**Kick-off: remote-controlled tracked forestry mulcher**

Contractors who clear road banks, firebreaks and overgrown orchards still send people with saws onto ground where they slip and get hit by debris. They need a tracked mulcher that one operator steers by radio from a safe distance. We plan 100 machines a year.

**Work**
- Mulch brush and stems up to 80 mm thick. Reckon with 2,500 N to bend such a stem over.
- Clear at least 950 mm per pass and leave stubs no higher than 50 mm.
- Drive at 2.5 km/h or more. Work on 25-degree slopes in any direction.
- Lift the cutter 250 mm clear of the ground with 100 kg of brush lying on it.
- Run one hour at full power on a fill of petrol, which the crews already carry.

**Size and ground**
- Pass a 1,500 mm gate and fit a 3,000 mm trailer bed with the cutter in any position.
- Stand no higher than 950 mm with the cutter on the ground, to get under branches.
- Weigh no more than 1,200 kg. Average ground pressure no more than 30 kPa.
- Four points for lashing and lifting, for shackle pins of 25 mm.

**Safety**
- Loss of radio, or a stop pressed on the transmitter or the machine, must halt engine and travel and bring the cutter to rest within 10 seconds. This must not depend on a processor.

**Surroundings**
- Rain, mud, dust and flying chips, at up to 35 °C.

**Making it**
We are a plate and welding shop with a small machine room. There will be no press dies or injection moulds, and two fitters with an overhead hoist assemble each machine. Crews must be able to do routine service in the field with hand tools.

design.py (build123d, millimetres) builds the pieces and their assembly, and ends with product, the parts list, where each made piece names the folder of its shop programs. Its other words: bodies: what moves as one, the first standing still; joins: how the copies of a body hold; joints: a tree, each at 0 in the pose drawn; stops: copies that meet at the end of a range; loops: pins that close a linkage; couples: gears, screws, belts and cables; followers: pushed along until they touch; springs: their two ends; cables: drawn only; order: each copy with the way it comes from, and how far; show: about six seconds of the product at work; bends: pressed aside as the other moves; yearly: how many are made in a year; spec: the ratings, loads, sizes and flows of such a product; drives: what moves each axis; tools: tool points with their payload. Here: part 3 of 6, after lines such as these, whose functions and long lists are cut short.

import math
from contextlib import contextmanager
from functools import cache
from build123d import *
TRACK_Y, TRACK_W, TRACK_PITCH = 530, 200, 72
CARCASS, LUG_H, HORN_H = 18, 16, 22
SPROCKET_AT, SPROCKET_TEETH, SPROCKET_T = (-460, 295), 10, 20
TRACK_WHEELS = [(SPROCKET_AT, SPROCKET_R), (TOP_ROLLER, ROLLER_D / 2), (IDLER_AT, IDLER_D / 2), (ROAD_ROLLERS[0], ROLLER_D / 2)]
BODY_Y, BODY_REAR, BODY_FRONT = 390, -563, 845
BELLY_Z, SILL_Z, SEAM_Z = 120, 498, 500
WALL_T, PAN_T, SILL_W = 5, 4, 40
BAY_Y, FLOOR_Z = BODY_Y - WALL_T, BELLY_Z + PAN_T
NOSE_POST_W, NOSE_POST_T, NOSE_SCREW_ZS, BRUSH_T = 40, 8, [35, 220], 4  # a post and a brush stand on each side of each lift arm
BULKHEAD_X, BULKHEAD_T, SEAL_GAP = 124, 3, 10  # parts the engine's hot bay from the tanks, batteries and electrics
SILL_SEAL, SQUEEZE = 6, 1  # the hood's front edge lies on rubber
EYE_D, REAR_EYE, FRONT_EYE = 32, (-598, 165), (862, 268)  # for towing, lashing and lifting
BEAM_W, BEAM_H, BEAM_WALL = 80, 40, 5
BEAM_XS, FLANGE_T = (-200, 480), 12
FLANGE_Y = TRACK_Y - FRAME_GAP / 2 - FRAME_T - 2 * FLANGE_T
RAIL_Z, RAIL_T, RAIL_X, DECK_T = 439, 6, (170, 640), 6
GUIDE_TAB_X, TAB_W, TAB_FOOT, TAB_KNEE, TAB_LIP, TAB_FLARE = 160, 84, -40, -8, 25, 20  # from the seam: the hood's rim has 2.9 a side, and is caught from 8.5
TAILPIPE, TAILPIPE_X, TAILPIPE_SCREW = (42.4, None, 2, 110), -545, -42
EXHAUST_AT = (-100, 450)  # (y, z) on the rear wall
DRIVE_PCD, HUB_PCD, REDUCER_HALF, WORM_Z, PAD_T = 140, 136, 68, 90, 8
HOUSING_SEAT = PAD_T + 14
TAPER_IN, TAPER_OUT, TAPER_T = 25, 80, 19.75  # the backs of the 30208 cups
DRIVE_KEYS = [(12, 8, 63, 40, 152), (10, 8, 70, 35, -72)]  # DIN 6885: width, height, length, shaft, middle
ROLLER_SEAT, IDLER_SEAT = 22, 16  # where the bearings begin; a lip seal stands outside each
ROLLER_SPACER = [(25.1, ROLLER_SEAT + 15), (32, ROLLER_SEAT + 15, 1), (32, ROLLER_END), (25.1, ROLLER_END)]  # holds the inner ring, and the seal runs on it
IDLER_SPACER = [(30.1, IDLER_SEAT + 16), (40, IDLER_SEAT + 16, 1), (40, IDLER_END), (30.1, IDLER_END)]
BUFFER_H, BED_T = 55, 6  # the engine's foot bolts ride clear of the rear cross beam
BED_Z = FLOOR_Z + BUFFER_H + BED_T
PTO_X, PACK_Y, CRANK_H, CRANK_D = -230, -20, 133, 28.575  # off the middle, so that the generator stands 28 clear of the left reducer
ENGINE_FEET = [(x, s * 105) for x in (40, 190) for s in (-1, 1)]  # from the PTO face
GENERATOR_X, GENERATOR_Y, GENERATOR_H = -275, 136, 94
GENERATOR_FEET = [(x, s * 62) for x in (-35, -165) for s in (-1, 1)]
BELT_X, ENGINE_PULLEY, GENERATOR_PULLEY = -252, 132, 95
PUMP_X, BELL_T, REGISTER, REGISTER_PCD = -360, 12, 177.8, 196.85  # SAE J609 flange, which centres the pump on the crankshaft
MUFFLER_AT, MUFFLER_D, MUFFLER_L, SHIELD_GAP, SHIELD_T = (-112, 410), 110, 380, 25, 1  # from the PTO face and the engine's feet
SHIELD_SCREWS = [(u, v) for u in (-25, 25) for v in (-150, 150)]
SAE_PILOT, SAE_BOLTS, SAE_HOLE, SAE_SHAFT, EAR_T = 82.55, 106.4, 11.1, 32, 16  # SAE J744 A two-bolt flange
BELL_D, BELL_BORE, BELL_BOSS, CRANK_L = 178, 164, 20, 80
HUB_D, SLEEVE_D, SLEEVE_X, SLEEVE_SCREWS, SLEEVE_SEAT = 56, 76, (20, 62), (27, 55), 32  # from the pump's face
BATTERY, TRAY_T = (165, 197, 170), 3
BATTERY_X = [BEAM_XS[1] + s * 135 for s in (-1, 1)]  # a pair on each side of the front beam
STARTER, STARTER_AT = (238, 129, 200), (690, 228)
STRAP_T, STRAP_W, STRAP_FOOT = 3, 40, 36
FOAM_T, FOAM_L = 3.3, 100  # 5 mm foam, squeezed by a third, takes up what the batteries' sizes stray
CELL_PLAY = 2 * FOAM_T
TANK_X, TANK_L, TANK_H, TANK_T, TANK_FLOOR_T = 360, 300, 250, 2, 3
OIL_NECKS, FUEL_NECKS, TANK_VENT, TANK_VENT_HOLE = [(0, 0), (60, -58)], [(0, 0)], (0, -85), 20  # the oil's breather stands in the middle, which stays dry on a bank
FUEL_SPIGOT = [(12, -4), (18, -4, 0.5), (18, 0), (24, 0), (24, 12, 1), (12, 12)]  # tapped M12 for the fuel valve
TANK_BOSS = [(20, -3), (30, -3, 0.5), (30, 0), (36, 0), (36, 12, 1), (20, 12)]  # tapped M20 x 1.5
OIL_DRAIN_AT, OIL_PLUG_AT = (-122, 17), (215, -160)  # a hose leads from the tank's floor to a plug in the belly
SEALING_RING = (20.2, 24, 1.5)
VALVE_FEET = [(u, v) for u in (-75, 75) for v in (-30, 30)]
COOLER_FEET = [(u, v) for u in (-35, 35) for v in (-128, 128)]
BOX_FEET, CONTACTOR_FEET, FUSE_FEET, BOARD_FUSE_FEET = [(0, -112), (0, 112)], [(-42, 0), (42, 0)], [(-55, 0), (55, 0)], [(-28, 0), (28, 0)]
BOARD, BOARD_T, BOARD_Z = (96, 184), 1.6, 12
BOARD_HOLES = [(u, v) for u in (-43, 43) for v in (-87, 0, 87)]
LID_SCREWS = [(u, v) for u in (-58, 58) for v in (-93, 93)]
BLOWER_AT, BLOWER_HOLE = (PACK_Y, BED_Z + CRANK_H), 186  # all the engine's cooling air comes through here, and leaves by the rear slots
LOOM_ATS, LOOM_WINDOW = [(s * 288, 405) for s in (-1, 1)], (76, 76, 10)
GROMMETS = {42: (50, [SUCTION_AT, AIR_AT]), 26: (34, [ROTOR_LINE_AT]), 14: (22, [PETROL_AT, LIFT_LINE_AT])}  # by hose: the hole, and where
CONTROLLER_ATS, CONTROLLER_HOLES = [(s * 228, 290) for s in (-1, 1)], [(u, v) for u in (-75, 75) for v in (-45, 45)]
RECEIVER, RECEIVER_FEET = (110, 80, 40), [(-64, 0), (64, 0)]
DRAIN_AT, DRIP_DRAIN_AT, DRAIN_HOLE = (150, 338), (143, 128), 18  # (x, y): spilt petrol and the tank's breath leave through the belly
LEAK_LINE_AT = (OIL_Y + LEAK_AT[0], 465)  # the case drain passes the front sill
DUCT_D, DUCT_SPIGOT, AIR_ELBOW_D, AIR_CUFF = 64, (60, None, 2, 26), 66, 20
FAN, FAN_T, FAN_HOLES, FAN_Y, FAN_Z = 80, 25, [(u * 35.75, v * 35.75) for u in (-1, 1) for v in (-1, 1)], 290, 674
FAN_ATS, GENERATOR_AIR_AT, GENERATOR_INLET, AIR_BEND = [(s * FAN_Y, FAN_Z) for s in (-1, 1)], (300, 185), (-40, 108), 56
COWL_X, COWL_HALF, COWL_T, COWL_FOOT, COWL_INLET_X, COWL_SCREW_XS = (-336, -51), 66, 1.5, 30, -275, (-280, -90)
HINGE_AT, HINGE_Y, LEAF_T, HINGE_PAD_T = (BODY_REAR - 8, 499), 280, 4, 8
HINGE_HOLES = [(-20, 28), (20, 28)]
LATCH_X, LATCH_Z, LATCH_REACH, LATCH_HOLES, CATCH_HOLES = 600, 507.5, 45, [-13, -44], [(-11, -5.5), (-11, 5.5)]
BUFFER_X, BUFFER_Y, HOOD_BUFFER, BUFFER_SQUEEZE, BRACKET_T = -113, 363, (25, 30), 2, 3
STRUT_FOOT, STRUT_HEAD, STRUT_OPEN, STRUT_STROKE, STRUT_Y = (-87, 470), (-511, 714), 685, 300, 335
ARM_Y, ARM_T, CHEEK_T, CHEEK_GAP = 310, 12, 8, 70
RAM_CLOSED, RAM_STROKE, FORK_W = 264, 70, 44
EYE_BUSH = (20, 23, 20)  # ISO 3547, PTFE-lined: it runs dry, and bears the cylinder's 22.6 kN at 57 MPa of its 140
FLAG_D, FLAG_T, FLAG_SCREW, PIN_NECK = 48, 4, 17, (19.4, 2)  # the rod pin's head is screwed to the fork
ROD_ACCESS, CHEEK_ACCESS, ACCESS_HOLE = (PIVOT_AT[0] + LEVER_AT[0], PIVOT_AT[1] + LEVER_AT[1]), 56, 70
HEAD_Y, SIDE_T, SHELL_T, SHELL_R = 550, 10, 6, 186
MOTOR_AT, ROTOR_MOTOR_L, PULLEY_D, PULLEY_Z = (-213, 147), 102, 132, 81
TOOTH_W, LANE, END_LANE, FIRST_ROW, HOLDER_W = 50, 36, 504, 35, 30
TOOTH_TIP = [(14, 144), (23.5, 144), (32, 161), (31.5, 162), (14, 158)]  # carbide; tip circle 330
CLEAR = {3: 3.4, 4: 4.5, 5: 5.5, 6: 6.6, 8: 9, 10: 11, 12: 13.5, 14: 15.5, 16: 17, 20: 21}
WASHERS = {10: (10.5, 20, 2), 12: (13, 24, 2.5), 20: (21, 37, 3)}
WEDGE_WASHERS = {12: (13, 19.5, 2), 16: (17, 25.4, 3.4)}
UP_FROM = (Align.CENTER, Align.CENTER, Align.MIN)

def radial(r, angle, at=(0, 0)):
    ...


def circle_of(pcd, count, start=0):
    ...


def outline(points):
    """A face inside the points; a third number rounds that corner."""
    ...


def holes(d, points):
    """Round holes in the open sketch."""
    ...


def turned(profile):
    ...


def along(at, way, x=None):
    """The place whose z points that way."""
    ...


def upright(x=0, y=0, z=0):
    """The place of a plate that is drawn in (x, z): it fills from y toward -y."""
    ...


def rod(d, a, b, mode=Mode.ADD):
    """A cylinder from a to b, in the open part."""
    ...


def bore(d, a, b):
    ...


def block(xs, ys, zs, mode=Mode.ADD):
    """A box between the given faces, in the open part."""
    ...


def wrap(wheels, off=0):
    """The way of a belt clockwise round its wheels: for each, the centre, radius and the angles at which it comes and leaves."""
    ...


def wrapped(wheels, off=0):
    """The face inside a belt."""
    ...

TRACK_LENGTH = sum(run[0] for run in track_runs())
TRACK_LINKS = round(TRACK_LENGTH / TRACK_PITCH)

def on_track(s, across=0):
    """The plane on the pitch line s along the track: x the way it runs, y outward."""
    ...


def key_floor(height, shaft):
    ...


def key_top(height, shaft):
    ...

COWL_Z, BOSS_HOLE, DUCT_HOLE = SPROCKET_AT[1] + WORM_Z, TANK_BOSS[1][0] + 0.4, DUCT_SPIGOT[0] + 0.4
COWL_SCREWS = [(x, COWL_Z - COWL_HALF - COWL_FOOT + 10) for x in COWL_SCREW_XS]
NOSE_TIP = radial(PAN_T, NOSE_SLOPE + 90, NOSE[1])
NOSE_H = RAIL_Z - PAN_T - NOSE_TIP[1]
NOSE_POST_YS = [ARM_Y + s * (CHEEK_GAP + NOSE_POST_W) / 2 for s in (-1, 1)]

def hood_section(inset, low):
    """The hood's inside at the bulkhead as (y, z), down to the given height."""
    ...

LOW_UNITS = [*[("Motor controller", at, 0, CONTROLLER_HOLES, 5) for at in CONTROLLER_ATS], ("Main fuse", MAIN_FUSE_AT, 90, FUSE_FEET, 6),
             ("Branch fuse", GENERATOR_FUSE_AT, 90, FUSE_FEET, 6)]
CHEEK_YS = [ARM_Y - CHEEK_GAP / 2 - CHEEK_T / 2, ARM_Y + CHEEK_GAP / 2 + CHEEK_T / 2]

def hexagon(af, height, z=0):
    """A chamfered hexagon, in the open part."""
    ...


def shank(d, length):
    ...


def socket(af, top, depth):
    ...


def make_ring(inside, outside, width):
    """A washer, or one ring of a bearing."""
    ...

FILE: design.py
@cache
def make_tapping_screw(d, length):
    """ISO 7049"""
    with BuildPart() as screw:
        add(turned([(0, 3), (1.9 * d, 3, 1.2), (1.9 * d, 0), (d, 0), (d, 0.8 * d - length), (0.8, -length), (0, -length)]))
        with Locations((0, 0, 3)):
            for turn in (0, 90):
                Box(4, 0.9, 4, rotation=(0, 0, turn), mode=Mode.SUBTRACT)
    return screw.part


@cache
def make_key(width, height, length):
    """DIN 6885 A"""
    with BuildPart() as key:
        with BuildSketch(Plane.YZ):
            SlotOverall(length, width, rotation=90)
        extrude(amount=height)
    return key.part


@cache
def make_threaded_rod(d, length):
    with BuildPart() as bar:
        shank(d, length)
    return bar.part


@cache
def make_bush():
    return turned([(30.04, -25), (36, -25, 0.5), (36, 0), (46, 0), (46, 3.5), (30.04, 3.5, 0.5)])


@cache
def make_eye_bush():
    inside, outside, length = EYE_BUSH
    return turned([(inside, 0, 0.3), (outside, 0, 0.4), (outside, -length, 0.4), (inside, -length, 0.3)])


@cache
def make_grease_nipple():
    with BuildPart() as nipple:
        hexagon(11, 4)
        shank(10, 5.5)
        add(turned([(0, 4), (6, 4), (4.5, 7), (6.5, 8.5), (6.5, 10), (4, 12), (0, 12)]))
    return nipple.part


@cache
def make_buffer():
    with BuildPart() as buffer:
        add(turned([(0, 0), (50, 0), (50, 3), (46, BUFFER_H / 2), (50, BUFFER_H - 3), (50, BUFFER_H), (10, BUFFER_H), (10, BUFFER_H - 12), (0, BUFFER_H - 12)]))
        shank(10, 20)
    return buffer.part



@cache
def make_track():
    """Rubber over steel cords and cores: drive holes and guide horns inside, staggered chevron lugs outside."""
    pitch, half = TRACK_LENGTH / TRACK_LINKS, CARCASS / 2
    tread = [(13, 24, 24), (52, -2, 30), (TRACK_W / 2 - 0.5, -14, 32)]  # out from the middle: how far, the lead, the lug's length
    lugs, horns, windows = [], [], []
    for k in range(TRACK_LINKS):
        for s in (-1, 1):
            sections = [Wire.make_polygon([on_track((k + 0.5 + s / 4) * pitch + lead + u, s * across).from_local_coords((0, v, 0))
                                           for u, v in [(-long / 2 - 4, half - 4), (long / 2 + 4, half - 4), (long / 2 - 3, half + LUG_H), (3 - long / 2, half + LUG_H)]])
                        for across, lead, long in tread]
            lugs.append(Solid.make_loft(sections, ruled=True))
            horn = outline([(-16, 2 - half), (-7, -half - HORN_H), (7, -half - HORN_H), (16, 2 - half)])
            horns.append(on_track((k + 0.5) * pitch, s * 14).location * Solid.extrude(horn, (0, 0, s * 15)))
        windows.append(on_track(k * pitch).location * Solid.make_box(40, 2 * CARCASS, 24, Plane((-20, -CARCASS, -12))))
    with BuildPart() as track:
        with BuildSketch():
            add(wrapped(TRACK_WHEELS, CARCASS))
            add(wrapped(TRACK_WHEELS), mode=Mode.SUBTRACT)
        extrude(amount=TRACK_W / 2, both=True)
        add(windows, mode=Mode.SUBTRACT)
        add(lugs + horns)
    return track.part


MOTOR_FACE, MOTOR_TAIL, BRAKE_TAIL, ENCODER_TAIL = 120, 324, 379, 409  # forward of the sprocket's axis
TERMINAL_BOX, BRAKE_LEVER = (243, 303), (MOTOR_TAIL + 16, MOTOR_TAIL + 22)
REDUCER_HOLES = circle_of(DRIVE_PCD, 4, 45)


def on_worm(x):
    return (x, 0, WORM_Z)


@cache
def make_reducer_case():
    with BuildPart() as case:
        with BuildSketch(Plane.XZ):
            add(outline([(-95, -95, 25), (95, -95, 25), (95, 130, 12), (-95, 130, 12)]))
        extrude(amount=REDUCER_HALF - 4, both=True)
        rod(168, (0, -REDUCER_HALF, 0), (0, REDUCER_HALF, 0))
        rod(100, on_worm(88), on_worm(108))
        block((108, MOTOR_FACE), (-65, 65), (WORM_Z - 65, WORM_Z + 65))
        bore(152, (0, -20, 0), (0, 20, 0))
        bore(55.1, (0, -REDUCER_HALF, 0), (0, REDUCER_HALF, 0))
        bore(28.2, on_worm(-76), on_worm(MOTOR_FACE))
        for x, z in REDUCER_HOLES:
            for s in (-1, 1):
                bore(12, (x, s * REDUCER_HALF, z), (x, s * (REDUCER_HALF - 22), z))
    return case.part


@cache
def make_reducer_output():
    width, height, _, shaft, _ = DRIVE_KEYS[1]
    end = REDUCER_HALF - 1
    with BuildPart() as output:
        add(turned([(shaft, -end, 1), (55, -end), (55, -19.8), (150, -19.8, 3), (150, 19.8, 3), (55, 19.8), (55, end), (shaft, end, 1)]))
        block((0, key_top(height, shaft)), (-width / 2, width / 2), (-end, end), Mode.SUBTRACT)
    return output.part


@cache
def make_motor_stator():
    with BuildPart() as stator:
        with BuildSketch(Plane.YZ.offset(MOTOR_FACE)), Locations((0, WORM_Z)):
            RectangleRounded(130, 130, 10)
        extrude(amount=14)
        with BuildSketch(Plane.YZ.offset(MOTOR_FACE)), Locations((0, WORM_Z)):
            RegularPolygon(60, 8, major_radius=False, rotation=22.5)
        extrude(amount=MOTOR_TAIL - MOTOR_FACE)
        block(TERMINAL_BOX, (-26, 26), (WORM_Z + 55, WORM_Z + 80))
        for y, z in circle_of(150, 4, 45):
            rod(13, (MOTOR_FACE + 14, y, WORM_Z + z), (MOTOR_FACE + 22, y, WORM_Z + z))
        bore(71, on_worm(158), on_worm(298))
        bore(22.1, on_worm(MOTOR_FACE), on_worm(MOTOR_TAIL))
    return stator.part


@cache
def make_motor_rotor():
    """With the reducer's pinion shaft, and the brake's disc."""
    with BuildPart() as rotor:
        for d, start, end in [(28, -75.8, 100), (22, 100, ENCODER_TAIL - 8), (70, 158.2, 297.8), (96, MOTOR_TAIL + 6, MOTOR_TAIL + 14)]:
            rod(d, on_worm(start), on_worm(end))
    return rotor.part


@cache
def make_brake():
    with BuildPart() as brake:
        rod(116, on_worm(MOTOR_TAIL), on_worm(BRAKE_TAIL))
        block(BRAKE_LEVER, (-5, 5), (WORM_Z + 50, WORM_Z + 90))  # frees the brake for towing
        bore(98, on_worm(MOTOR_TAIL + 5.7), on_worm(MOTOR_TAIL + 14.3))
        bore(23, on_worm(MOTOR_TAIL), on_worm(BRAKE_TAIL))
    return brake.part

@cache
def make_encoder():
    with BuildPart() as encoder:
        rod(70, on_worm(BRAKE_TAIL), on_worm(ENCODER_TAIL))
        rod(14, on_worm(394), (394, 0, WORM_Z + 42))
        bore(23, on_worm(BRAKE_TAIL), on_worm(ENCODER_TAIL - 6))
    return encoder.part


def on_crank(x):
    return (x, 0, CRANK_H)


SHIELD_Z = MUFFLER_AT[1] - MUFFLER_D / 2 - SHIELD_GAP
BELL_BOLTS = circle_of(REGISTER_PCD, 4, 45)[:3]  # (y, z); the belt runs where the fourth would stand
BLOWER_X, BLOWER_SQUEEZE = 340, 2


@cache
def make_engine():
    """From its PTO face and its feet."""
    with BuildPart() as engine:
        block((20, 210), (-125, 125), (0, 20))
        block((0, 230), (-92, 92), (12, CRANK_H))
        rod(236, on_crank(0), on_crank(230))
        for s, x in ((-1, 95), (1, 125)):
            with Locations(Pos(on_crank(x)) * Rot(45 * s, 0, 0)):
                Box(104, 100, 240, align=UP_FROM)
                with Locations(*[(0, 0, 124 + 14 * k) for k in range(8)]):
                    Box(134, 128, 5, align=UP_FROM)  # fins
                with Locations((0, 0, 240)):
                    Box(92, 76, 34, align=UP_FROM)  # rocker cover
        with BuildSketch(Plane.YZ.offset(230)):
            add(outline([(-125, 10, 60), (125, 10, 60), (210, 250, 40), (130, 345, 40), (-130, 345, 40), (-210, 250, 40)]))
        extrude(amount=100)  # fan cowl
        rod(200, on_crank(330), on_crank(BLOWER_X))
        bore(170, on_crank(BLOWER_X - 6), on_crank(BLOWER_X))  # the blower's screen
        block((110, 170), (-30, 30), (240, 380))  # carburettor
        with BuildSketch(Plane.XY.offset(375)), Locations((170, 0)):
            RectangleRounded(220, 220, 50)
        extrude(amount=85)  # air cleaner
        rod(76, (110, 140, 85), (235, 140, 85))  # starter
        rod(76, (100, -90, 85), (100, -175, 85))  # oil filter
        bore(REGISTER, on_crank(0), on_crank(4))
        for y, z in circle_of(REGISTER_PCD, 4, 45):
            bore(10, (0, y, CRANK_H + z), (20, y, CRANK_H + z))
        bore(150, on_crank(40), on_crank(190))
        bore(222, on_crank(245), on_crank(295))
        bore(CRANK_D + 0.1, on_crank(0), on_crank(310))
        for x, y in ENGINE_FEET:
            bore(10, (x, y, 0), (x, y, 20))
    return engine.part


def pipe(d, corners, mode=Mode.ADD):
    """A bent pipe, in the open part."""
    with BuildLine():
        path = FilletPolyline(*corners, radius=24)
    with BuildSketch(Plane(along(corners[0], Vector(corners[1]) - Vector(corners[0])))) as section:
        Circle(d / 2)
    sweep(section.sketch, path=path, mode=mode)


@cache
def make_muffler():
    """It stands high, in the air that leaves the fins."""
    (x, z), half = MUFFLER_AT, MUFFLER_L / 2
    out, low, screw = EXHAUST_AT[0] - PACK_Y, EXHAUST_AT[1] - BED_Z, TAILPIPE_X - TAILPIPE_SCREW - PTO_X
    pipes = [(34, [(x, -s * 137, z), (0, -s * 137, z), (0, -s * 137, low), (head - 67, -s * 137, low)]) for s, head in ((-1, 95), (1, 125))]
    pipes.append((38, [(x, out, z), (-225, out, z), (-225, out, low), (-290, out, low)]))
    with BuildPart() as muffler:
        rod(MUFFLER_D, (x, -half, z), (x, half, z))
        fillet(muffler.edges().filter_by(GeomType.CIRCLE), 10)
        for u, v in SHIELD_SCREWS:
            rod(14, (x + u, v, SHIELD_Z), (x + u, v, z))
            bore(6, (x + u, v, SHIELD_Z), (x + u, v, SHIELD_Z + 14))
        for d, corners in pipes:
            pipe(d, corners)
        bore(MUFFLER_D - 4, (x, 10 - half, z), (x, half - 10, z))
        for d, corners in pipes:
            pipe(d - 3, corners, Mode.SUBTRACT)
        bore(3.3, (screw, out, low), (screw, out, low + 30))
    return muffler.part


GENERATOR_WHEELS = [((0, 0), ENGINE_PULLEY / 2), ((GENERATOR_Y - PACK_Y, GENERATOR_H - CRANK_H), GENERATOR_PULLEY / 2)]  # (y, z) about the crankshaft


@cache
def make_bell_housing():
    """From the pump's face along z, with x across the machine; it is open toward the generator, and so slides on over the belts."""
    length = PTO_X - PUMP_X
    with BuildPart() as bell:
        add(turned([(SAE_PILOT + 0.05, 0, 0.5), (BELL_D, 0, 3), (BELL_D, length - BELL_T), (220, length - BELL_T, 1), (220, length), (REGISTER - 0.05, length),
                    (REGISTER - 0.05, length + 3.5, 0.5), (BELL_BORE, length + 3.5), (BELL_BORE, BELL_T), (SAE_PILOT + 0.05, BELL_T)]))
        with BuildSketch(Plane.XY.offset(BELL_T)):
            add(wrapped([(at, r + 12) for at, r in GENERATOR_WHEELS]))
        extrude(amount=length, mode=Mode.SUBTRACT)
        block((50, 120), (-120, 120), (0, length - 40), Mode.SUBTRACT)
        block((-120, 0), (-42, 42), (BELL_T, 80), Mode.SUBTRACT)  # the coupling's halves come out here
        for u, v in BELL_BOLTS:
            bore(CLEAR[10], (u, v, length - BELL_T), (u, v, length))
        for y in (-SAE_BOLTS / 2, SAE_BOLTS / 2):
            rod(22, (0, y, 0), (0, y, BELL_BOSS))
            bore(10, (0, y, 0), (0, y, BELL_BOSS))
    return bell.part


KEYWAYS = {19: (6, 2.8), 24: (8, 3.3), 25: (8, 3.3), CRANK_D: (6.35, 3.2), 45: (14, 3.8)}  # by shaft: width, and depth in the hub


def keyed_shaft(d, start, end, key_start, key_end):
    """A shaft along x with its key on top, in the open part."""
    width, depth = KEYWAYS[d]
    rod(d, (start, 0, 0), (end, 0, 0))
    block((key_start, key_end), (-width / 2, width / 2), (0, d / 2 + depth - 0.3))


def keyed_bore(d, start, end):
    width, depth = KEYWAYS[d]
    bore(d, (start, 0, 0), (end, 0, 0))
    block((start, end), (-width / 2, width / 2), (0, d / 2 + depth), Mode.SUBTRACT)


@cache
def make_crankshaft():
    with BuildPart() as crank:
        keyed_shaft(CRANK_D, -CRANK_L, 305, 2 - CRANK_L, -8)
        for d, start, end in [(140, 40.2, 70), (140, 160, 189.8), (216, 250, 290)]:
            rod(d, (start, 0, 0), (end, 0, 0))
    return crank.part


BELT_PITCH = 15  # ISO 4183 SPA


def middle_groove(grooves):
    """Where a pulley's set screw stands."""
    return 0 if grooves % 2 else BELT_PITCH / 2


@cache
def make_pulley(datum, grooves, shaft):
    """Along z about its middle, the keyway toward +x and the set screw's hole toward +y."""
    half, key = (grooves - 1) * BELT_PITCH / 2 + 10, KEYWAYS[shaft]
    rim = [(datum + 2 * out, (k - (grooves - 1) / 2) * BELT_PITCH + across)
            for k in range(grooves) for across, out in [(-6.45, 2.8), (-3.64, -10), (3.64, -10), (6.45, 2.8)]]
    with BuildPart() as pulley:
        add(turned([(shaft, -half), (datum + 5.6, -half), *rim, (datum + 5.6, half), (shaft, half)]))
        block((0, shaft / 2 + key[1]), (-key[0] / 2, key[0] / 2), (-half, half), Mode.SUBTRACT)
        bore(6, (0, 0, middle_groove(grooves)), (0, datum, middle_groove(grooves)))
    return pulley.part


def v_belt(wheels):
    """Round two pulleys in the xy plane."""
    section = [(3, -6.4), (-7, -4.25), (-7, 4.25), (3, 6.4)]
    way, runs = wrap(wheels), []
    for (at, r, come, leave), (to, r_to, *_) in zip(way, way[::-1]):
        face = Face(Wire.make_polygon([(*radial(r + out, leave, at), z) for out, z in section]))
        runs += [Solid.revolve(face, come - leave, Axis((*at, 0), (0, 0, 1))), Solid.extrude(face, Vector(radial(r_to, leave, to)) - Vector(radial(r, leave, at)))]
    return runs[0].fuse(*runs[1:], tol=1e-4).clean()


@cache
def make_generator_belt():
    return v_belt(GENERATOR_WHEELS)


@cache
def make_rotor_belt():
    return v_belt([((0, 0), PULLEY_D / 2), (MOTOR_AT, PULLEY_D / 2)])


@cache
def make_generator():
    """From its front face, on its axis."""
    with BuildPart() as generator:
        rod(170, (0, 0, 0), (-200, 0, 0))
        block((-180, -20), (-75, 75), (-GENERATOR_H, 16 - GENERATOR_H))
        block((-198, -130), (-45, 45), (60, 112))  # rectifier and regulator
        rod(DUCT_SPIGOT[0], (GENERATOR_INLET[0], 0, 0), (*GENERATOR_INLET, 0))
        bore(DUCT_SPIGOT[0] - 4, (GENERATOR_INLET[0], 0, 0), (*GENERATOR_INLET, 0))
        for y, z in circle_of(56, 14) + circle_of(84, 20):
            bore(10, (-170, y, z), (-200, y, z))  # the air leaves here
        bore(101, (-25, 0, 0), (-175, 0, 0))
        bore(24.1, (0, 0, 0), (-190, 0, 0))
        for x, y in GENERATOR_FEET:
            bore(10, (x, y, -GENERATOR_H), (x, y, 16 - GENERATOR_H))
    return generator.part


@cache
def make_generator_rotor():
    with BuildPart() as rotor:
        keyed_shaft(24, -188, 41, 8, 39)
        rod(100, (-25.2, 0, 0), (-174.8, 0, 0))
    return rotor.part


@cache
def make_air_elbow():
    """From the mouth of the generator's inlet along y, and then forward."""
    with BuildPart() as elbow:
        with BuildLine():
            path = FilletPolyline((0, -AIR_CUFF, 0), (0, AIR_BEND, 0), (AIR_BEND + AIR_CUFF, AIR_BEND, 0), radius=AIR_BEND)
        with BuildSketch(Plane.XZ.offset(AIR_CUFF)):
            Circle(AIR_ELBOW_D / 2)
            holes(DUCT_SPIGOT[0], [(0, 0)])
        sweep(path=path)
    return elbow.part


@cache
def make_hose_clip():
    """DIN 3017, drawn tight on the air elbow; its worm lies underneath, and so passes the left cowl."""
    inside = AIR_ELBOW_D - 0.6
    with BuildPart() as clip:
        rod(inside + 1.6, (0, -4.5, 0), (0, 4.5, 0))
        rod(10, (-10, 0, -inside / 2 - 5), (10, 0, -inside / 2 - 5))
        rod(7, (10, 0, -inside / 2 - 5), (17, 0, -inside / 2 - 5))
        bore(inside, (0, -5, 0), (0, 5, 0))
    return clip.part


@cache
def make_fan():
    """Its frame, struts and hub, without the blades"""
    with BuildPart() as fan:
        with BuildSketch():
            RectangleRounded(FAN, FAN, 4)
            holes(FAN - 4, [(0, 0)])
            holes(CLEAR[4], FAN_HOLES)
        extrude(amount=FAN_T)
        for turn in (45, -45):
            Box(FAN, 4, 4, rotation=(0, 0, turn), align=UP_FROM)
        rod(36, (0, 0, 0), (0, 0, FAN_T - 2))
    return fan.part


def gear_unit(length, nose, shaft):
    """A gear pump's or motor's case behind its SAE A flange at x = 0, the ears along z."""
    with BuildPart() as case:
        with BuildSketch(Plane.YZ):
            add(outline([(0, -88, 14), (62, 0, 44), (0, 88, 14), (-62, 0, 44)]))
            RectangleRounded(88, 160, 1, mode=Mode.INTERSECT)
        extrude(amount=-EAR_T)
        with BuildSketch(Plane.YZ):
            RectangleRounded(88, 88, 14)
        extrude(amount=-length)
        rod(SAE_PILOT, (0, 0, 0), (nose, 0, 0))
        bore(44.2, (-30, 0, 0), (-70, 0, 0))
        bore(shaft + 0.1, (nose, 0, 0), (-90, 0, 0))
        for s in (-1, 1):
            bore(SAE_HOLE, (0, 0, s * SAE_BOLTS / 2), (-EAR_T, 0, s * SAE_BOLTS / 2))
    return case.part


def gear_shaft(shaft, key_start, end):
    with BuildPart() as spindle:
        keyed_shaft(shaft, -88, end, key_start, end - 2)
        rod(44, (-30.2, 0, 0), (-69.8, 0, 0))
    return spindle.part


@cache
def make_pump():
    return gear_unit(165, 6, 19)


@cache
def make_pump_shaft():
    return gear_shaft(19, 9, SAE_SHAFT)


SENSOR_PORT, SENSOR_TIP = (-50, 44, 0), (-50, 23, 0)  # a millimetre over the gear's teeth


@cache
def make_rotor_motor():
    with BuildPart() as motor:
        add(gear_unit(ROTOR_MOTOR_L, 60, 25))
        bore(12, SENSOR_PORT, (SENSOR_PORT[0], 0, 0))
    return motor.part


@cache
def make_rotor_motor_shaft():
    return gear_shaft(25, 68, SIDE_T + PULLEY_Z + 25)


@cache
def make_coupling_hub(shaft, start, end, set_screw_x):
    """From the pump's mounting face."""
    with BuildPart() as hub:
        rod(HUB_D, (start, 0, 0), (end, 0, 0))
        keyed_bore(shaft, start, end)
        for ends in hub_holes(shaft, start, end, set_screw_x):
            bore(6, *ends)
    return hub.part


def hub_holes(shaft, start, end, set_screw_x):
    """A hub's tapped holes: one for its set screw, and one for each half of the coupling."""
    return [((set_screw_x, -HUB_D / 2, 0), (set_screw_x, 1 - shaft / 2, 0)),
            *[((x, s * HUB_D / 2, 0), (x, s * (HUB_D / 2 - 11), 0)) for x in SLEEVE_SCREWS if start < x < end for s in (-1, 1)]]


@cache
def make_coupling():
    """One half of the elastic sleeve that is screwed over both hubs."""
    with BuildPart() as half:
        with BuildSketch(Plane.YZ.offset(SLEEVE_X[0])):
            Circle(SLEEVE_D / 2)
            holes(HUB_D, [(0, 0)])
            with Locations((1, 0)):
                Rectangle(SLEEVE_D, SLEEVE_D, align=(Align.MIN, Align.CENTER), mode=Mode.INTERSECT)
        extrude(amount=SLEEVE_X[1] - SLEEVE_X[0])
        for x in SLEEVE_SCREWS:
            bore(CLEAR[6], (x, 0, 0), (x, SLEEVE_D, 0))
            bore(11, (x, SLEEVE_SEAT, 0), (x, SLEEVE_D, 0))
    return half.part


@cache
def make_ram_barrel():
    """From its foot's pin, along x."""
    with BuildPart() as barrel:
        rod(50, (16, 0, 0), (198, 0, 0))
        rod(40, (0, 1 - CHEEK_GAP / 2, 0), (0, CHEEK_GAP / 2 - 1, 0))
        for x in (48, 143):
            rod(21, (x, 0, 0), (x, 0, 35))  # G1/4 ports
        bore(40, (40, 0, 0), (70 + RAM_STROKE, 0, 0))
        bore(25.1, (100, 0, 0), (198, 0, 0))
        bore(EYE_BUSH[1], (0, -CHEEK_GAP, 0), (0, CHEEK_GAP, 0))
    return barrel.part


@cache
def make_ram_rod():
    """Drawn closed."""
    with BuildPart() as ram:
        with BuildSketch(Plane.XZ):
            add(outline([(204, -20), (RAM_CLOSED + 20, -20, 19), (RAM_CLOSED + 20, 20, 19), (204, 20)]))
            holes(20.1, [(RAM_CLOSED, 0)])
            holes(6, [(RAM_CLOSED - FLAG_SCREW, 0)])
        extrude(amount=FORK_W / 2, both=True)
        block((214, 300), (-EYE_BUSH[2] / 2 - 0.5, EYE_BUSH[2] / 2 + 0.5), (-20, 20), Mode.SUBTRACT)
        rod(25, (40, 0, 0), (204, 0, 0))
        rod(39.9, (40, 0, 0), (70, 0, 0))
    return ram.part


def battery(size, posts):
    with BuildPart() as case:
        Box(*size, align=UP_FROM)
        fillet(case.edges(), 4)
        for x in posts:
            rod(18, (x, 0, size[2]), (x, 0, size[2] + 10))
    return case.part


@cache
def make_battery():
    return battery(BATTERY, (-55, 55))


@cache
def make_starter_battery():
    return battery(STARTER, (-90, 90))


def footed(size, feet, screw=6):
    """A unit's base with its screw holes, in the open part."""
    with BuildSketch() as base:
        RectangleRounded(*size, 4)
        holes(CLEAR[screw], feet)
    extrude(base.sketch, amount=5)


@cache
def make_controller():
    with BuildPart() as controller:
        footed((170, 110), CONTROLLER_HOLES, 5)
        block((-64, 64), (-55, 55), (5, 62))
        with Locations((0, 0, 62)), GridLocations(14, 0, 8, 1):
            Box(6, 80, 10, mode=Mode.SUBTRACT)
    return controller.part


COILS = [(u, v) for u in (-30, 30) for v in (-22, 22)]  # rotor, raise, lower and float


@cache
def make_valve_block():
    with BuildPart() as valves:
        footed((170, 84), VALVE_FEET)
        block((-62, 62), (-45, 45), (0, 125))
        for x, y in COILS:
            rod(38, (x, y, 125), (x, y, 185))
    return valves.part


@cache
def make_cooler():
    with BuildPart() as cooler:
        footed((96, 280), COOLER_FEET)
        block((-5, 45), (-115, 115), (5, 235))
        block((45, 63), (-115, 115), (50, 235))  # reaches to the hood's slots
        block((45, 63), (-112, 112), (53, 232), Mode.SUBTRACT)
        rod(210, (-45, 0, 122), (-5, 0, 122))  # fan cowl
        bore(196, (-45, 0, 122), (-5, 0, 122))
        rod(80, (-48, 0, 122), (-5, 0, 122))
        with Locations((41, 0, 142)), GridLocations(0, 20, 1, 10):
            Box(8, 10, 170, mode=Mode.SUBTRACT)
    return cooler.part


@cache
def make_contactor():
    with BuildPart() as contactor:
        footed((100, 30), CONTACTOR_FEET)
        rod(58, (0, 0, 0), (0, 0, 55))
        for x in (-15, 15):
            rod(14, (x, 0, 55), (x, 0, 71))
    return contactor.part


@cache
def make_fuse():
    with BuildPart() as fuse:
        footed((130, 34), FUSE_FEET)
        block((-42, 42), (-17, 17), (5, 22))
        for x in (-30, 30):
            rod(14, (x, 0, 22), (x, 0, 38))
    return fuse.part


@cache
def make_board_fuse():
    with BuildPart() as fuse:
        footed((70, 22), BOARD_FUSE_FEET)
        block((-18, 18), (-11, 11), (5, 25))
    return fuse.part


@cache
def make_tray_foam():
    with BuildPart() as foam:
        Box(FOAM_T, FOAM_L, STRAP_W, align=UP_FROM)
    return foam.part


@cache
def make_strap_foam(span):
    """Hangs from z = 0."""
    half = span / 2
    with BuildPart() as foam:
        with BuildSketch(Plane.YZ):
            add(outline([(-half, -FOAM_L), (-half, 0, STRAP_T), (half, 0, STRAP_T), (half, -FOAM_L)]))
            with Locations((0, -FOAM_T)):
                Rectangle(span - CELL_PLAY, FOAM_L, align=(Align.CENTER, Align.MAX), mode=Mode.SUBTRACT)
        extrude(amount=STRAP_W / 2, both=True)
    return foam.part


@cache
def make_grommet(inside, hole, t):
    """For a sheet from z = 0 to t."""
    return turned([(inside, -2), (hole + 3, -2, 0.8), (hole + 3, 0), (hole, 0), (hole, t), (hole + 3, t), (hole + 3, t + 2, 0.8), (inside, t + 2)])


@cache
def make_access_plug():
    """A blind grommet, for a wall from z = 0 down."""
    d = ACCESS_HOLE
    return turned([(0, 2), (d + 8, 2, 1), (d + 8, 0), (d, 0), (d, -WALL_T), (d + 3, -WALL_T), (d + 3, -WALL_T - 2, 0.8), (d - 8, -WALL_T - 2), (d - 8, 0), (0, 0)])


@cache
def make_edge_trim(w, h, r, t):
    """Round an opening in a sheet from z = 0 to t."""
    with BuildPart() as trim:
        for lip, z, height in ((2, -2, 2), (0, 0, t), (2, t, 2)):
            with BuildSketch(Plane.XY.offset(z)):
                RectangleRounded(w + 2 * lip, h + 2 * lip, r + lip)
                RectangleRounded(w - 6, h - 6, r - 3, mode=Mode.SUBTRACT)
            extrude(amount=height)
    return trim.part


@cache
def make_blower_seal():
    """Grips the bulkhead from z = 0; the engine squeezes its bulb."""
    bulb, d = PTO_X + BLOWER_X - BLOWER_SQUEEZE - BULKHEAD_X, BLOWER_HOLE
    return turned([(d - 6, bulb), (d + 12, bulb, 3), (d + 12, 0), (d, 0), (d, BULKHEAD_T), (d + 12, BULKHEAD_T), (d + 12, BULKHEAD_T + 2), (d - 6, BULKHEAD_T + 2)])


@cache
def make_bulkhead_seal():
    """Drawn as the shut hood squeezes it."""
    low = SEAM_Z + 2
    with BuildPart() as seal:
        for grip, z, height in ((8, -2, 2), (0, 0, BULKHEAD_T), (8, BULKHEAD_T, 2)):
            with BuildSketch(Plane.XY.offset(z)):
                add(outline(hood_section(0, low)))
                add(outline(hood_section(SEAL_GAP + grip, low - 1)), mode=Mode.SUBTRACT)
            extrude(amount=height)
    return seal.part


@cache
def make_sill_seal():
    """About the middle of the sill's edge."""
    half = PAN_T / 2
    with BuildPart() as seal:
        with BuildSketch(Plane.XZ):
            add(outline([(-half - 2, -10), (-half, -10), (-half, 0), (half, 0), (half, -10), (half + 2, -10), (half + 2, SILL_SEAL + SQUEEZE, 3),
                         (-half - 2, SILL_SEAL + SQUEEZE, 3)]))
        extrude(amount=BODY_Y - SILL_W - 1, both=True)
    return seal.part


@cache
def make_hood_buffer():
    d, height = HOOD_BUFFER
    with BuildPart() as buffer:
        add(turned([(0, 0), (d, 0), (d, height, 2), (0, height)]))
        shank(6, 14)
    return buffer.part


@cache
def make_arm_brush():
    """About its screws. Its bristles point along x, and are drawn as the arm parts them."""
    low, high = NOSE_SCREW_ZS
    with BuildPart() as brush:
        with BuildSketch():
            Rectangle(NOSE_POST_W - 4, NOSE_H - 3)
            holes(CLEAR[8], [(0, s * (high - low) / 2) for s in (-1, 1)])
        extrude(amount=BRUSH_T)
        block((NOSE_POST_W / 2 - 2, (NOSE_POST_W + CHEEK_GAP - ARM_T) / 2 - 0.5), (1.5 - NOSE_H / 2, NOSE_H / 2 - 1.5), (0.5, BRUSH_T - 0.5))
    return brush.part


@cache
def make_tooth_tip():
    with BuildPart() as tip:
        with BuildSketch():
            add(outline(TOOTH_TIP))
        extrude(amount=TOOTH_W / 2, both=True)
    return tip.part


BOX, BOX_WALL, LID_T = (130, 200, 75), 3, 5
GLANDS = ([((-BOX[0] / 2, y, z), (-1, 0, 0)) for y in (20, 45, 70) for z in (36, 59)] + [((x, s * BOX[1] / 2, 48), (0, s, 0)) for x in (-30, 30) for s in (-1, 1)]
          + [((-BOX[0] / 2, y, z), (-1, 0, 0)) for y in (-5, -30) for z in (36, 59)])


@cache
def make_control_box():
    with BuildPart() as box:
        footed((40, 244), BOX_FEET)
        with BuildSketch():
            RectangleRounded(*BOX[:2], 8)
        extrude(amount=BOX[2])
        with BuildSketch(Plane.XY.offset(5)):
            RectangleRounded(BOX[0] - 2 * BOX_WALL, BOX[1] - 2 * BOX_WALL, 5)
            with Locations(*LID_SCREWS):
                Rectangle(12, 12, mode=Mode.SUBTRACT)
        extrude(amount=BOX[2], mode=Mode.SUBTRACT)
        for x, y in BOARD_HOLES:
            rod(7, (x, y, 5), (x, y, BOARD_Z))
            bore(3, (x, y, 3), (x, y, BOARD_Z))
        for x, y in LID_SCREWS:
            bore(4, (x, y, BOX[2] - 12), (x, y, BOX[2]))
        for at, way in GLANDS:
            rod(17, at, Vector(at) + Vector(way) * 12)
            bore(8, Vector(at) - Vector(way) * BOX_WALL, Vector(at) + Vector(way) * 12)
    return box.part


@cache
def make_control_lid():
    with BuildPart() as lid:
        with BuildSketch():
            RectangleRounded(*BOX[:2], 8)
            holes(CLEAR[4], LID_SCREWS)
        extrude(amount=LID_T)
    return lid.part


@cache
def make_receiver():
    with BuildPart() as receiver:
        footed((144, 30), RECEIVER_FEET)
        with BuildSketch():
            RectangleRounded(*RECEIVER[:2], 8)
        extrude(amount=RECEIVER[2])
    return receiver.part


@cache
def make_aerial():
    return turned([(0, -16), (22, -16), (22, 0), (64, 0), (64, 5), (56, 14, 3), (0, 14)])


FUEL_VALVE_L, FUEL_COIL, FUEL_PLUG = 62, (0, 40, 30), (0, 48, 30)


@cache
def make_fuel_valve():
    """Drawn open. Its strainer tube draws from the tank's middle, whichever way the machine leans."""
    with BuildPart() as valve:
        hexagon(19, 44)
        shank(12, 10)
        rod(8, (0, 0, 0), (0, 0, -TANK_L / 2 - FUEL_SPIGOT[-1][1]))
        rod(24, (0, 0, FUEL_COIL[2]), FUEL_COIL)
        rod(9, FUEL_COIL, FUEL_PLUG)
        add(turned([(0, 44), (8, 44), (8, 50), (9, 50), (8, 56), (9, 56), (7.5, FUEL_VALVE_L), (0, FUEL_VALVE_L)]))  # barbs
        bore(5, (0, 0, -TANK_L), (0, 0, FUEL_VALVE_L))
    return valve.part


@cache
def make_vent_valve():
    """Snaps into the tank's top, from z = 0 down; its spout points along x."""
    with BuildPart() as valve:
        add(turned([(0, -24), (16, -24), (16, -6), (TANK_VENT_HOLE + 1.2, -TANK_T - 0.8), (TANK_VENT_HOLE + 1.2, -TANK_T), (TANK_VENT_HOLE, -TANK_T), (TANK_VENT_HOLE, 0),
                    (28, 0), (28, 4), (18, 5), (18, 18, 2), (0, 18)]))
        rod(6, (0, 0, 12), (24, 0, 12))
    return valve.part


@cache
def make_spill_tray():
    """Stretched over the filler's neck; its spout points along x."""
    with BuildPart() as dish:
        add(turned([(49, 6), (60, 6), (60, 0), (124, 0), (128, 22), (123, 22), (120, 2), (65, 2), (65, 9), (49, 9)]))
        rod(10, (60, 0, 7), (80, 0, 7))
        bore(6, (56, 0, 7), (80, 0, 7))
    return dish.part


@cache
def make_filler_cap():
    return turned([(52, -14), (66, -14, 1), (66, 10, 3), (0, 10), (0, 0), (52, 0)])


@cache
def make_sight_glass():
    with BuildPart() as glass:
        hexagon(27, 8)
        shank(TANK_BOSS[0][0], 10)
        bore(14, (0, 0, -10), (0, 0, 3))
        bore(17, (0, 0, 6), (0, 0, 8))
    return glass.part


@cache
def make_drain_plug():
    """DIN 908"""
    with BuildPart() as plug:
        add(turned([(0, 0), (25, 0), (25, 4, 0.5), (0, 4)]))
        shank(TANK_BOSS[0][0], 14)
        socket(10, 4, 7.5)
    return plug.part


@cache
def make_return_filter():
    with BuildPart() as can:
        add(turned([(52, -14), (76, -14, 1), (76, 60, 5), (0, 60), (0, 0), (52, 0)]))
        rod(30, (30, 0, 25), (52, 0, 25))
        add(make_ring(34, 38, 220).moved(Pos(0, 0, -220)))  # returns the oil under its level
    return can.part


ELBOW_LEG, ELBOW_OUT, ELBOW_IN, ELBOW_LEAN = 42, 22, 45, 55


@cache
def make_outer_elbow():
    """Its G3/4 stem passes the wall; its leg points along x."""
    with BuildPart() as elbow:
        hexagon(36, 6)
        shank(26.4, 22)
        add(turned([(0, 6), (32, 6), (32, 38, 5), (0, 38)]))
        rod(31, (0, 0, ELBOW_OUT), (ELBOW_LEG, 0, ELBOW_OUT))
        bore(18, (0, 0, -22), (0, 0, ELBOW_OUT + 9.5))
        bore(16, (0, 0, ELBOW_OUT), (ELBOW_LEG, 0, ELBOW_OUT))
    return elbow.part


@cache
def make_inner_elbow():
    with BuildPart() as elbow:
        hexagon(36, 22)
        add(turned([(0, 22), (32, 22), (32, 60, 5), (0, 60)]))
        rod(28, (0, 0, ELBOW_IN), (ELBOW_LEG, 0, ELBOW_IN))
        bore(26.4, (0, 0, 0), (0, 0, 20))
        bore(18, (0, 0, 0), (0, 0, ELBOW_IN + 9.5))
        bore(16, (0, 0, ELBOW_IN), (ELBOW_LEG, 0, ELBOW_IN))
    return elbow.part


@cache
def make_speed_sensor():
    with BuildPart() as sensor:
        hexagon(17, 5)
        shank(12, math.dist(SENSOR_PORT, SENSOR_TIP))
        rod(10, (0, 0, 5), (0, 0, 15))
    return sensor.part


@cache
def make_panel_switch():
    """The collar and contact barrel of a 22 mm control."""
    return turned([(0, -47), (20, -47), (20, -16), (22, -16), (22, 0), (29.5, 0), (29.5, 11, 1), (0, 11)])


@cache
def make_stop_head():
    return turned([(0, 11), (20, 11), (20, 22), (40, 22, 1), (40, 36, 5), (0, 39)])


@cache
def make_switch_key():
    with BuildPart() as key:
        with BuildSketch(Plane.XZ):
            add(outline([(-4, 11), (4, 11), (12, 22, 4), (12, 40, 8), (-12, 40, 8), (-12, 22, 4)]))
        extrude(amount=1.5, both=True)
    return key.part


def hinge_leaf(way, knuckles):
    """About the pin, along y; way is 1 for the upper leaf."""
    wall = BODY_REAR - HINGE_AT[0]
    with BuildPart() as leaf:
        block((wall - LEAF_T, wall), (-32, 32), (way * 9, way * 42))
        for y0, y1 in knuckles:
            rod(14, (0, y0, 0), (0, y1, 0))
            block((wall - LEAF_T, wall - 1.2), (y0, y1), (0, way * 10))
        for y, z in HINGE_HOLES:
            bore(CLEAR[6], (0, y, way * z), (wall, y, way * z))
        if way > 0:
            bore(8.1, (0, -32, 0), (0, 32, 0))
        else:
            rod(8, (0, -32, 0), (0, 32, 0))
    return leaf.part


@cache
def make_fixed_leaf():
    return hinge_leaf(-1, [(-32, -16), (16, 32)])


@cache
def make_moving_leaf():
    return hinge_leaf(1, [(-15.8, 15.8)])


PISTON_X = STRUT_STROKE + 42


def strut_eye(x):
    rod(16, (x, 0, -5), (x, 0, 5))
    bore(8.1, (x, 0, -5), (x, 0, 5))


@cache
def make_strut_tube():
    with BuildPart() as strut:
        block((5, 21), (-4, 4), (-4, 4))
        rod(18, (20, 0, 0), (PISTON_X + 20, 0, 0))
        strut_eye(0)
        bore(15, (PISTON_X - STRUT_STROKE, 0, 0), (PISTON_X + 10, 0, 0))
        bore(8.1, (PISTON_X, 0, 0), (PISTON_X + 20, 0, 0))
    return strut.part


@cache
def make_strut_rod():
    """Drawn extended."""
    with BuildPart() as strut:
        rod(14.9, (PISTON_X, 0, 0), (PISTON_X + 10, 0, 0))
        rod(8, (PISTON_X, 0, 0), (STRUT_OPEN - 5, 0, 0))
        strut_eye(STRUT_OPEN)
    return strut.part


LATCH_PIVOT, BAIL_PIVOT, LATCH_OPEN, BAIL_OPEN = (0, 10), (-8, 8.6), 130, 160


@cache
def make_latch_base():
    with BuildPart() as base:
        with BuildSketch(Plane.XZ):
            add(outline([(-51, 0), (6, 0), (6, 16, 5.9), (-6, 16, 5.9), (-6, 4), (-51, 4)]))
        extrude(amount=8.8, both=True)
        block((-6, 6), (-7.3, 7.3), (4, 16), Mode.SUBTRACT)
        rod(4, (0, -11, LATCH_PIVOT[1]), (0, 11, LATCH_PIVOT[1]))
        for x in LATCH_HOLES:
            bore(4, (x, 0, 0), (x, 0, 4))
    return base.part


@cache
def make_latch_lever():
    with BuildPart() as lever:
        with BuildSketch(Plane.XZ):
            add(outline([(8, 2.5, 7), (8, 18, 7), (-50, 18), (-66, 22), (-66, 20), (-50, 15), (-12, 2.5, 4)]))
            holes(4.1, [LATCH_PIVOT])
            holes(3.6, [BAIL_PIVOT])
        extrude(amount=10.5, both=True)
        block((-50, 10), (-9, 9), (0, 16.5), Mode.SUBTRACT)
        block((-2, 10), (-9, 9), (0, 20), Mode.SUBTRACT)
    return lever.part


@cache
def make_latch_bail():
    (back, z), y, end = BAIL_PIVOT, 13.25, LATCH_REACH + 2
    with BuildPart() as bail:
        with BuildLine():
            path = FilletPolyline((back - 2, -y, z), (end, -y, z), (end, y, z), (back - 2, y, z), radius=4.5)
        with BuildSketch(Plane((back - 2, -y, z), z_dir=(1, 0, 0))):
            Circle(1.75)
        sweep(path=path)
        for s in (-1, 1):
            rod(3.4, (back, s * 9, z), (back, s * y, z))
    return bail.part


@cache
def make_latch_grip():
    with BuildPart() as grip:
        block((-68, -44), (-11.5, 11.5), (12, 23.5))
        fillet(grip.edges(), 3)
        add(make_latch_lever(), mode=Mode.SUBTRACT)
    return grip.part


@cache
def make_catch():
    with BuildPart() as catch:
        with BuildSketch(Plane.XZ):
            add(outline([(-19, 0), (-1.2, 0), (0.2, 11), (2.5, 12.5), (2.5, 14), (-1.3, 12.5, 2), (-2.5, 1.5), (-19, 1.5)]))
        extrude(amount=8, both=True)
        block((-19, -3), (-10, 10), (0, 1.5))
        with BuildSketch(), Locations(*CATCH_HOLES):
            SlotCenterToCenter(4, CLEAR[4])  # sets the latch's draw
        extrude(amount=1.5, mode=Mode.SUBTRACT)
    return catch.part

# ================================================================ Where each copy stands, in the order of assembly

PLACES, BODIES = {}, {"frame": []}
JOINS, JOINTS, COUPLES, LOOPS, STOPS, SPRINGS, FOLLOWERS, BENDS, DRIVES, ORDER = ([] for _ in range(10))
BENCHES, MOVING = [ORDER], ["frame"]
SIDES = {-1: "right", 1: "left"}
UP, DOWN, AHEAD, BACK, ACROSS = (0, 0, 1), (0, 0, -1), (1, 0, 0), (-1, 0, 0), (0, 1, 0)
FLIP = Rot(180, 0, 0)
SCREW_NAMES = {"ISO4017": "Bolt", "ISO4762": "Cap screw", "ISO7380": "Button screw"}
STANDARD = {}


def point(place, at=(0, 0, 0)):
    return [round(v, 3) for v in (place * Pos(at)).position]


def way_of(place, way=UP):
    return [round(v, 5) for v in (place * Pos(way)).position - place.position]


def outward(s, x, y, z, turn=0):
    """The place at |y| on side s whose z points outward; its x is turned up from ahead, or its y points up."""
    ahead, up = radial(1, turn)
    return along((x, s * y, z), (0, s, 0), (ahead, 0, up) if turn else (-s, 0, 0))


def between(s, inner, t, x=0, z=0):
    """The place of an upright plate that fills from |y| = inner outward."""
    return upright(x, inner + t if s > 0 else -inner, z)


def copy(piece, place, body=None):
    PLACES.setdefault(piece, []).append(place)
    name = f"{piece}-{len(PLACES[piece])}"
    BODIES.setdefault(body or MOVING[-1], []).append(name)
    return name


def step(names, way=None, travel=0, **how):
    BENCHES[-1].append({"put": list(names), **({"from": list(way), "travel": travel} if way else {}), **how})
    return names


def put(piece, place, way=None, travel=0, to=(), join="weld", body=None, **how):
    """One copy, the way it comes from, and what it is joined to."""
    name, = step([copy(piece, place, body)], way, travel, **how)
    JOINS.extend([name, other, join] for other in to)
    return name


def push(piece, place, travel, **more):
    """A copy that comes along its own z."""
    return put(piece, place, way_of(place, UP if travel > 0 else DOWN), abs(travel), **more)


def unit(parts, way=None, travel=0, **how):
    """The parts of one bought unit: (piece, place) or (piece, place, body)."""
    return step([copy(*part) for part in parts], way, travel, **how)


@contextmanager
def bench(name, way=None, travel=0, **how):
    """What is built aside, and then fitted as one."""
    BENCHES.append([])
    yield
    ORDER.append({"group": name, "steps": BENCHES.pop()})
    step(["@" + name], way, travel, **how)


@contextmanager
def moving(body):
    MOVING.append(body)
    yield
    MOVING.pop()


def standard(name, code, places, travel, then=None):
    """Standard parts that come along their own z; `then` leads on from there into the open."""
    STANDARD[name] = code
    names, way = [copy(name, place) for place in places], way_of(places[0])
    return step(names, path=[[v * travel for v in way], list(then)]) if then else step(names, way, travel)


def nuts(d, places, travel=None):
    return standard(f"Lock nut M{d}", f"ISO10511 M{d}", places, travel or 1.5 * d + 8)


def washers(d, places):
    return standard(f"Washer M{d}", f"ISO7089 M{d}", places, 30)


def screws(code, d, length, seats, grip=None, washer=False, wedge=False, travel=None, then=None):
    """Screws on parallel seats, with lock nuts beyond the grip if one is given."""
    if washer:
        washers(d, seats)
    if wedge:
        step([copy(f"Wedge washer M{d}", seat) for seat in seats], way_of(seats[0]), 30)
    under = WASHERS[d][2] if washer else WEDGE_WASHERS[d][2] if wedge else 0
    standard(f"{SCREW_NAMES[code]} M{d}x{length}", f"{code} M{d}x{length}", [seat * Pos(0, 0, under) for seat in seats], travel or length + 2, then)
    if grip:
        nuts(d, [seat * Pos(0, 0, -grip) * FLIP for seat in seats])


def set_screw(place, shaft, body):
    """It bears on the shaft, which lies along the place's z, from +y."""
    with moving(body):
        standard("Set screw M6x12", "ISO4026 M6x12", [place * along((0, shaft / 2 + 12, 0), ACROSS)], 70)


def spots(place, points, z=0):
    return [place * Pos(x, y, z) for x, y in points]


def joint(name, on, at, axis, kind="hinge", **more):
    JOINTS.append({"name": name, "type": kind, "on": on, "moves": name, "at": list(at), "axis": list(axis), **more})


NOSE_FACE, BULKHEAD = along((NOSE_TIP[0], 0, NOSE_TIP[1]), AHEAD), along((BULKHEAD_X, 0, 0), AHEAD)

def fit_chassis():
    with bench("tub"):
        pan = put("Pan", Pos())
        beams = [put("Cross beam", upright(x, 0, FLOOR_Z + BEAM_H / 2), UP, 400, [pan]) for x in BEAM_XS]
        for x in BATTERY_X:
            put("Battery tray", Pos(x, 0, FLOOR_Z), UP, 400, [pan])
        push("Tank boss", Pos(*OIL_PLUG_AT, FLOOR_Z), 30, to=[pan])
        bulkhead, uprights = put("Bulkhead", BULKHEAD, UP, 400, [pan]), []
        for at in [*FAN_ATS, GENERATOR_AIR_AT]:
            push("Duct spigot", BULKHEAD * Pos(*at, BULKHEAD_T - DUCT_SPIGOT[-1] / 2), -30, to=[bulkhead])
        for s, side in SIDES.items():
            out = (0, s, 0)
            for post_y, cheek_y in zip(NOSE_POST_YS, CHEEK_YS):
                post = put("Nose post", NOSE_FACE * Pos(s * post_y, 0, -NOSE_POST_T), UP, 400, [pan])
                put("Lift cheek", between(s, cheek_y - CHEEK_T / 2, CHEEK_T), UP, 400, [pan, beams[1], post])
                uprights.append(post)
            wall = put(f"{side.title()} wall", Pos(0, s * BODY_Y, 0), out, 150, [pan, *beams, bulkhead, post])
            for x, beam in zip(BEAM_XS, beams):
                put("Frame flange", between(s, FLANGE_Y, FLANGE_T, x), out, 50, [beam])
            put("Deck rail", Pos(sum(RAIL_X) / 2, s * BAY_Y, RAIL_Z) * Rot(0, 0, 90 + 90 * s), (0, -s, 0), 150, [wall])
            put("Guide tab", Pos(GUIDE_TAB_X, s * BODY_Y, SEAM_Z) * Rot(0, 0, 90 - 90 * s), out, 50, [wall])
            push("Strut post", along((STRUT_FOOT[0], s * BAY_Y, STRUT_FOOT[1]), (0, -s, 0)), 80, to=[wall])
            push("Hinge pad", along((BODY_REAR + PAN_T, s * HINGE_Y, HINGE_AT[1] - HINGE_HOLES[0][1]), AHEAD), 30, to=[pan])
            put("Drive pad", between(s, BODY_Y, PAD_T), out, 50, [wall])
            put("Tow eye", between(s, BODY_Y, PAD_T, *FRONT_EYE), out, 50, [wall])
            uprights.append(wall)
        put("Front sill", Pos(), AHEAD, 100, uprights)


def on_bulkhead(at, turn=0):
    return BULKHEAD * Pos(*at, BULKHEAD_T) * Rot(0, 0, turn)


def fit_units(units):
    for piece, at, turn, feet, d in units:
        put(piece, on_bulkhead(at, turn), path=[[40, 0, 0], [0, 0, 600]])
        screws("ISO4017", d, 16 if d == 5 else 20, spots(on_bulkhead(at, turn), feet, 5), travel=100)
        nuts(d, [seat * FLIP for seat in spots(on_bulkhead(at, turn), feet, -BULKHEAD_T)], 50)


def fit_bulkhead():
    trims = [("Blower seal", BLOWER_AT), *[("Loom trim", at) for at in LOOM_ATS], *[(f"Grommet {d}", at) for d, (_, ats) in GROMMETS.items() for at in ats]]
    for piece, at in trims:
        put(piece, BULKHEAD * Pos(*at), BACK, 20, ["Bulkhead-1"], "snap")
    put("Bulkhead seal", BULKHEAD, UP, 340, ["Bulkhead-1"], "glue")
    for at in (DRAIN_AT, DRIP_DRAIN_AT):
        push("Drain grommet", Pos(*at, BELLY_Z), -20, to=["Pan-1"], join="snap")
    push("Sill grommet", along((BODY_FRONT - PAN_T, *LEAK_LINE_AT), AHEAD), 20, to=["Front sill-1"], join="snap")
    seat = Pos(*OIL_PLUG_AT, FLOOR_Z + TANK_BOSS[0][1]) * FLIP
    push("Sealing ring", seat, 20)
    push("Drain plug", seat * Pos(0, 0, SEALING_RING[-1]), 20)
    for at in FAN_ATS:
        push("Cowl fan", on_bulkhead(at), 40)
        screws("ISO4762", 4, 35, spots(on_bulkhead(at), FAN_HOLES, FAN_T), FAN_T + BULKHEAD_T)
    fit_units(LOW_UNITS)


SPROCKET_PHASE = wrap(TRACK_WHEELS)[0][2]  # a tooth stands in the track's first hole


def fit_key(place, width, height, length, shaft, middle):
    put(f"Key {width}x{height}x{length}", place * Pos(key_floor(height, shaft), 0, middle), way_of(place, AHEAD), 20)


def fit_drive(s):
    side, out = SIDES[s], (0, s, 0)
    sprocket, motor = f"{side} sprocket", f"{side} motor"
    case = Pos(SPROCKET_AT[0], s * (BAY_Y - REDUCER_HALF), SPROCKET_AT[1])
    wall, shaft = (outward(s, SPROCKET_AT[0], BODY_Y, SPROCKET_AT[1], turn) for turn in (0, SPROCKET_PHASE))
    _, output, stator, rotor, *_ = unit([("Reducer case", case), ("Reducer output", shaft * Pos(0, 0, -WALL_T - REDUCER_HALF), sprocket), ("Motor stator", case),
                                         ("Motor rotor", case, motor), ("Motor brake", case), ("Motor encoder", case)], path=[[0, -s * 160, 0], [0, 0, 400]])
    with bench(f"{side} drive shaft", out, 200):
        housing = put("Drive housing", wall)
        inner, outer = shaft * Pos(0, 0, TAPER_IN) * FLIP, shaft * Pos(0, 0, TAPER_OUT)
        cones = []
        for seat in (inner, outer):
            cup, cone = unit([("Bearing 30208 cup", seat), ("Bearing 30208 cone", seat, sprocket)], way_of(seat), 60)
            JOINS.append([cup, housing, "press"])
            cones.append(cone)
        with moving(sprocket):
            push("Drive shaft", shaft, 250, to=cones[1:], join="press")  # the inner cone is a push fit, so that the nut sets the play
            push("Lock nut KM8", shaft * Pos(0, 0, TAPER_IN - TAPER_T) * FLIP, 150)
            fit_key(shaft, *DRIVE_KEYS[1])
        push("Seal 55x80x10", wall * Pos(0, 0, TAPER_OUT + TAPER_T + 1.25), 100, to=[housing], join="press")
    screws("ISO4017", 12, 45, spots(wall, REDUCER_HOLES, HOUSING_SEAT))
    with bench(f"{side} cowl", path=[[0, -s * 150, 0], [0, 0, 400]]):
        cowl = put(f"{side.title()} cowl", Pos(0, s * BAY_Y, 0))
        push("Duct spigot", Pos(COWL_INLET_X, s * FAN_Y, COWL_Z + COWL_HALF + DUCT_SPIGOT[-1] / 2), 30, to=[cowl])
    screws("ISO7380", 6, 16, [outward(s, x, BODY_Y, z) for x, z in COWL_SCREWS])
    nuts(6, [outward(s, x, BAY_Y - COWL_T, z) * FLIP for x, z in COWL_SCREWS], 160)
    joint(sprocket, "frame", point(wall), ACROSS)
    joint(motor, "frame", point(case, on_worm(MOTOR_FACE)), AHEAD)
    COUPLES.append({"follows": motor, "drive": sprocket, "ratio": 40, "between": [rotor, output], "unit": True})
    # 9.55 N m x 40 gives 305 N m after the gears' and the track's losses; 3,000 rpm gives 75 rpm and 3.2 km/h
    DRIVES.append({"joint": sprocket, "by": [stator, rotor], "rated": 305, "peak": 600, "speed": 450, "brake": True})


WHEELS = {"Roller": (6205, ROLLER_SEAT, ROLLER_SPACER[0][1], "32x52x7"), "Idler": (6206, IDLER_SEAT, IDLER_SPACER[0][1], "40x62x7")}  # bearing, its two faces, seal


def fit_wheel(name, piece, place, on, way, travel):
    """A roller or idler with its two bearings, its sleeve, spacers and seals; it is packed with grease for life."""
    bearing, seat, face, seal = WHEELS[piece]
    with bench(name, way, travel):
        wheel = put(piece, place, body=name)
        rings = []
        for end in (place, place * FLIP):
            if rings:
                sleeve = push(f"{piece} sleeve", place, -120, to=rings, join="press")
            inner, outer = unit([(f"Bearing {bearing} inner", end * Pos(0, 0, seat)), (f"Bearing {bearing} outer", end * Pos(0, 0, seat), name)], way_of(end), 40)
            JOINS.append([outer, wheel, "press"])
            rings.append(inner)
        JOINS.append([sleeve, inner, "press"])
        for end in (place, place * FLIP):
            push(f"Seal {seal}", end * Pos(0, 0, face + 1), 20, to=[wheel], join="press", body=name)
            put(f"{piece} spacer", end, way_of(end), 20)
    joint(name, on, point(place), ACROSS)
    return wheel
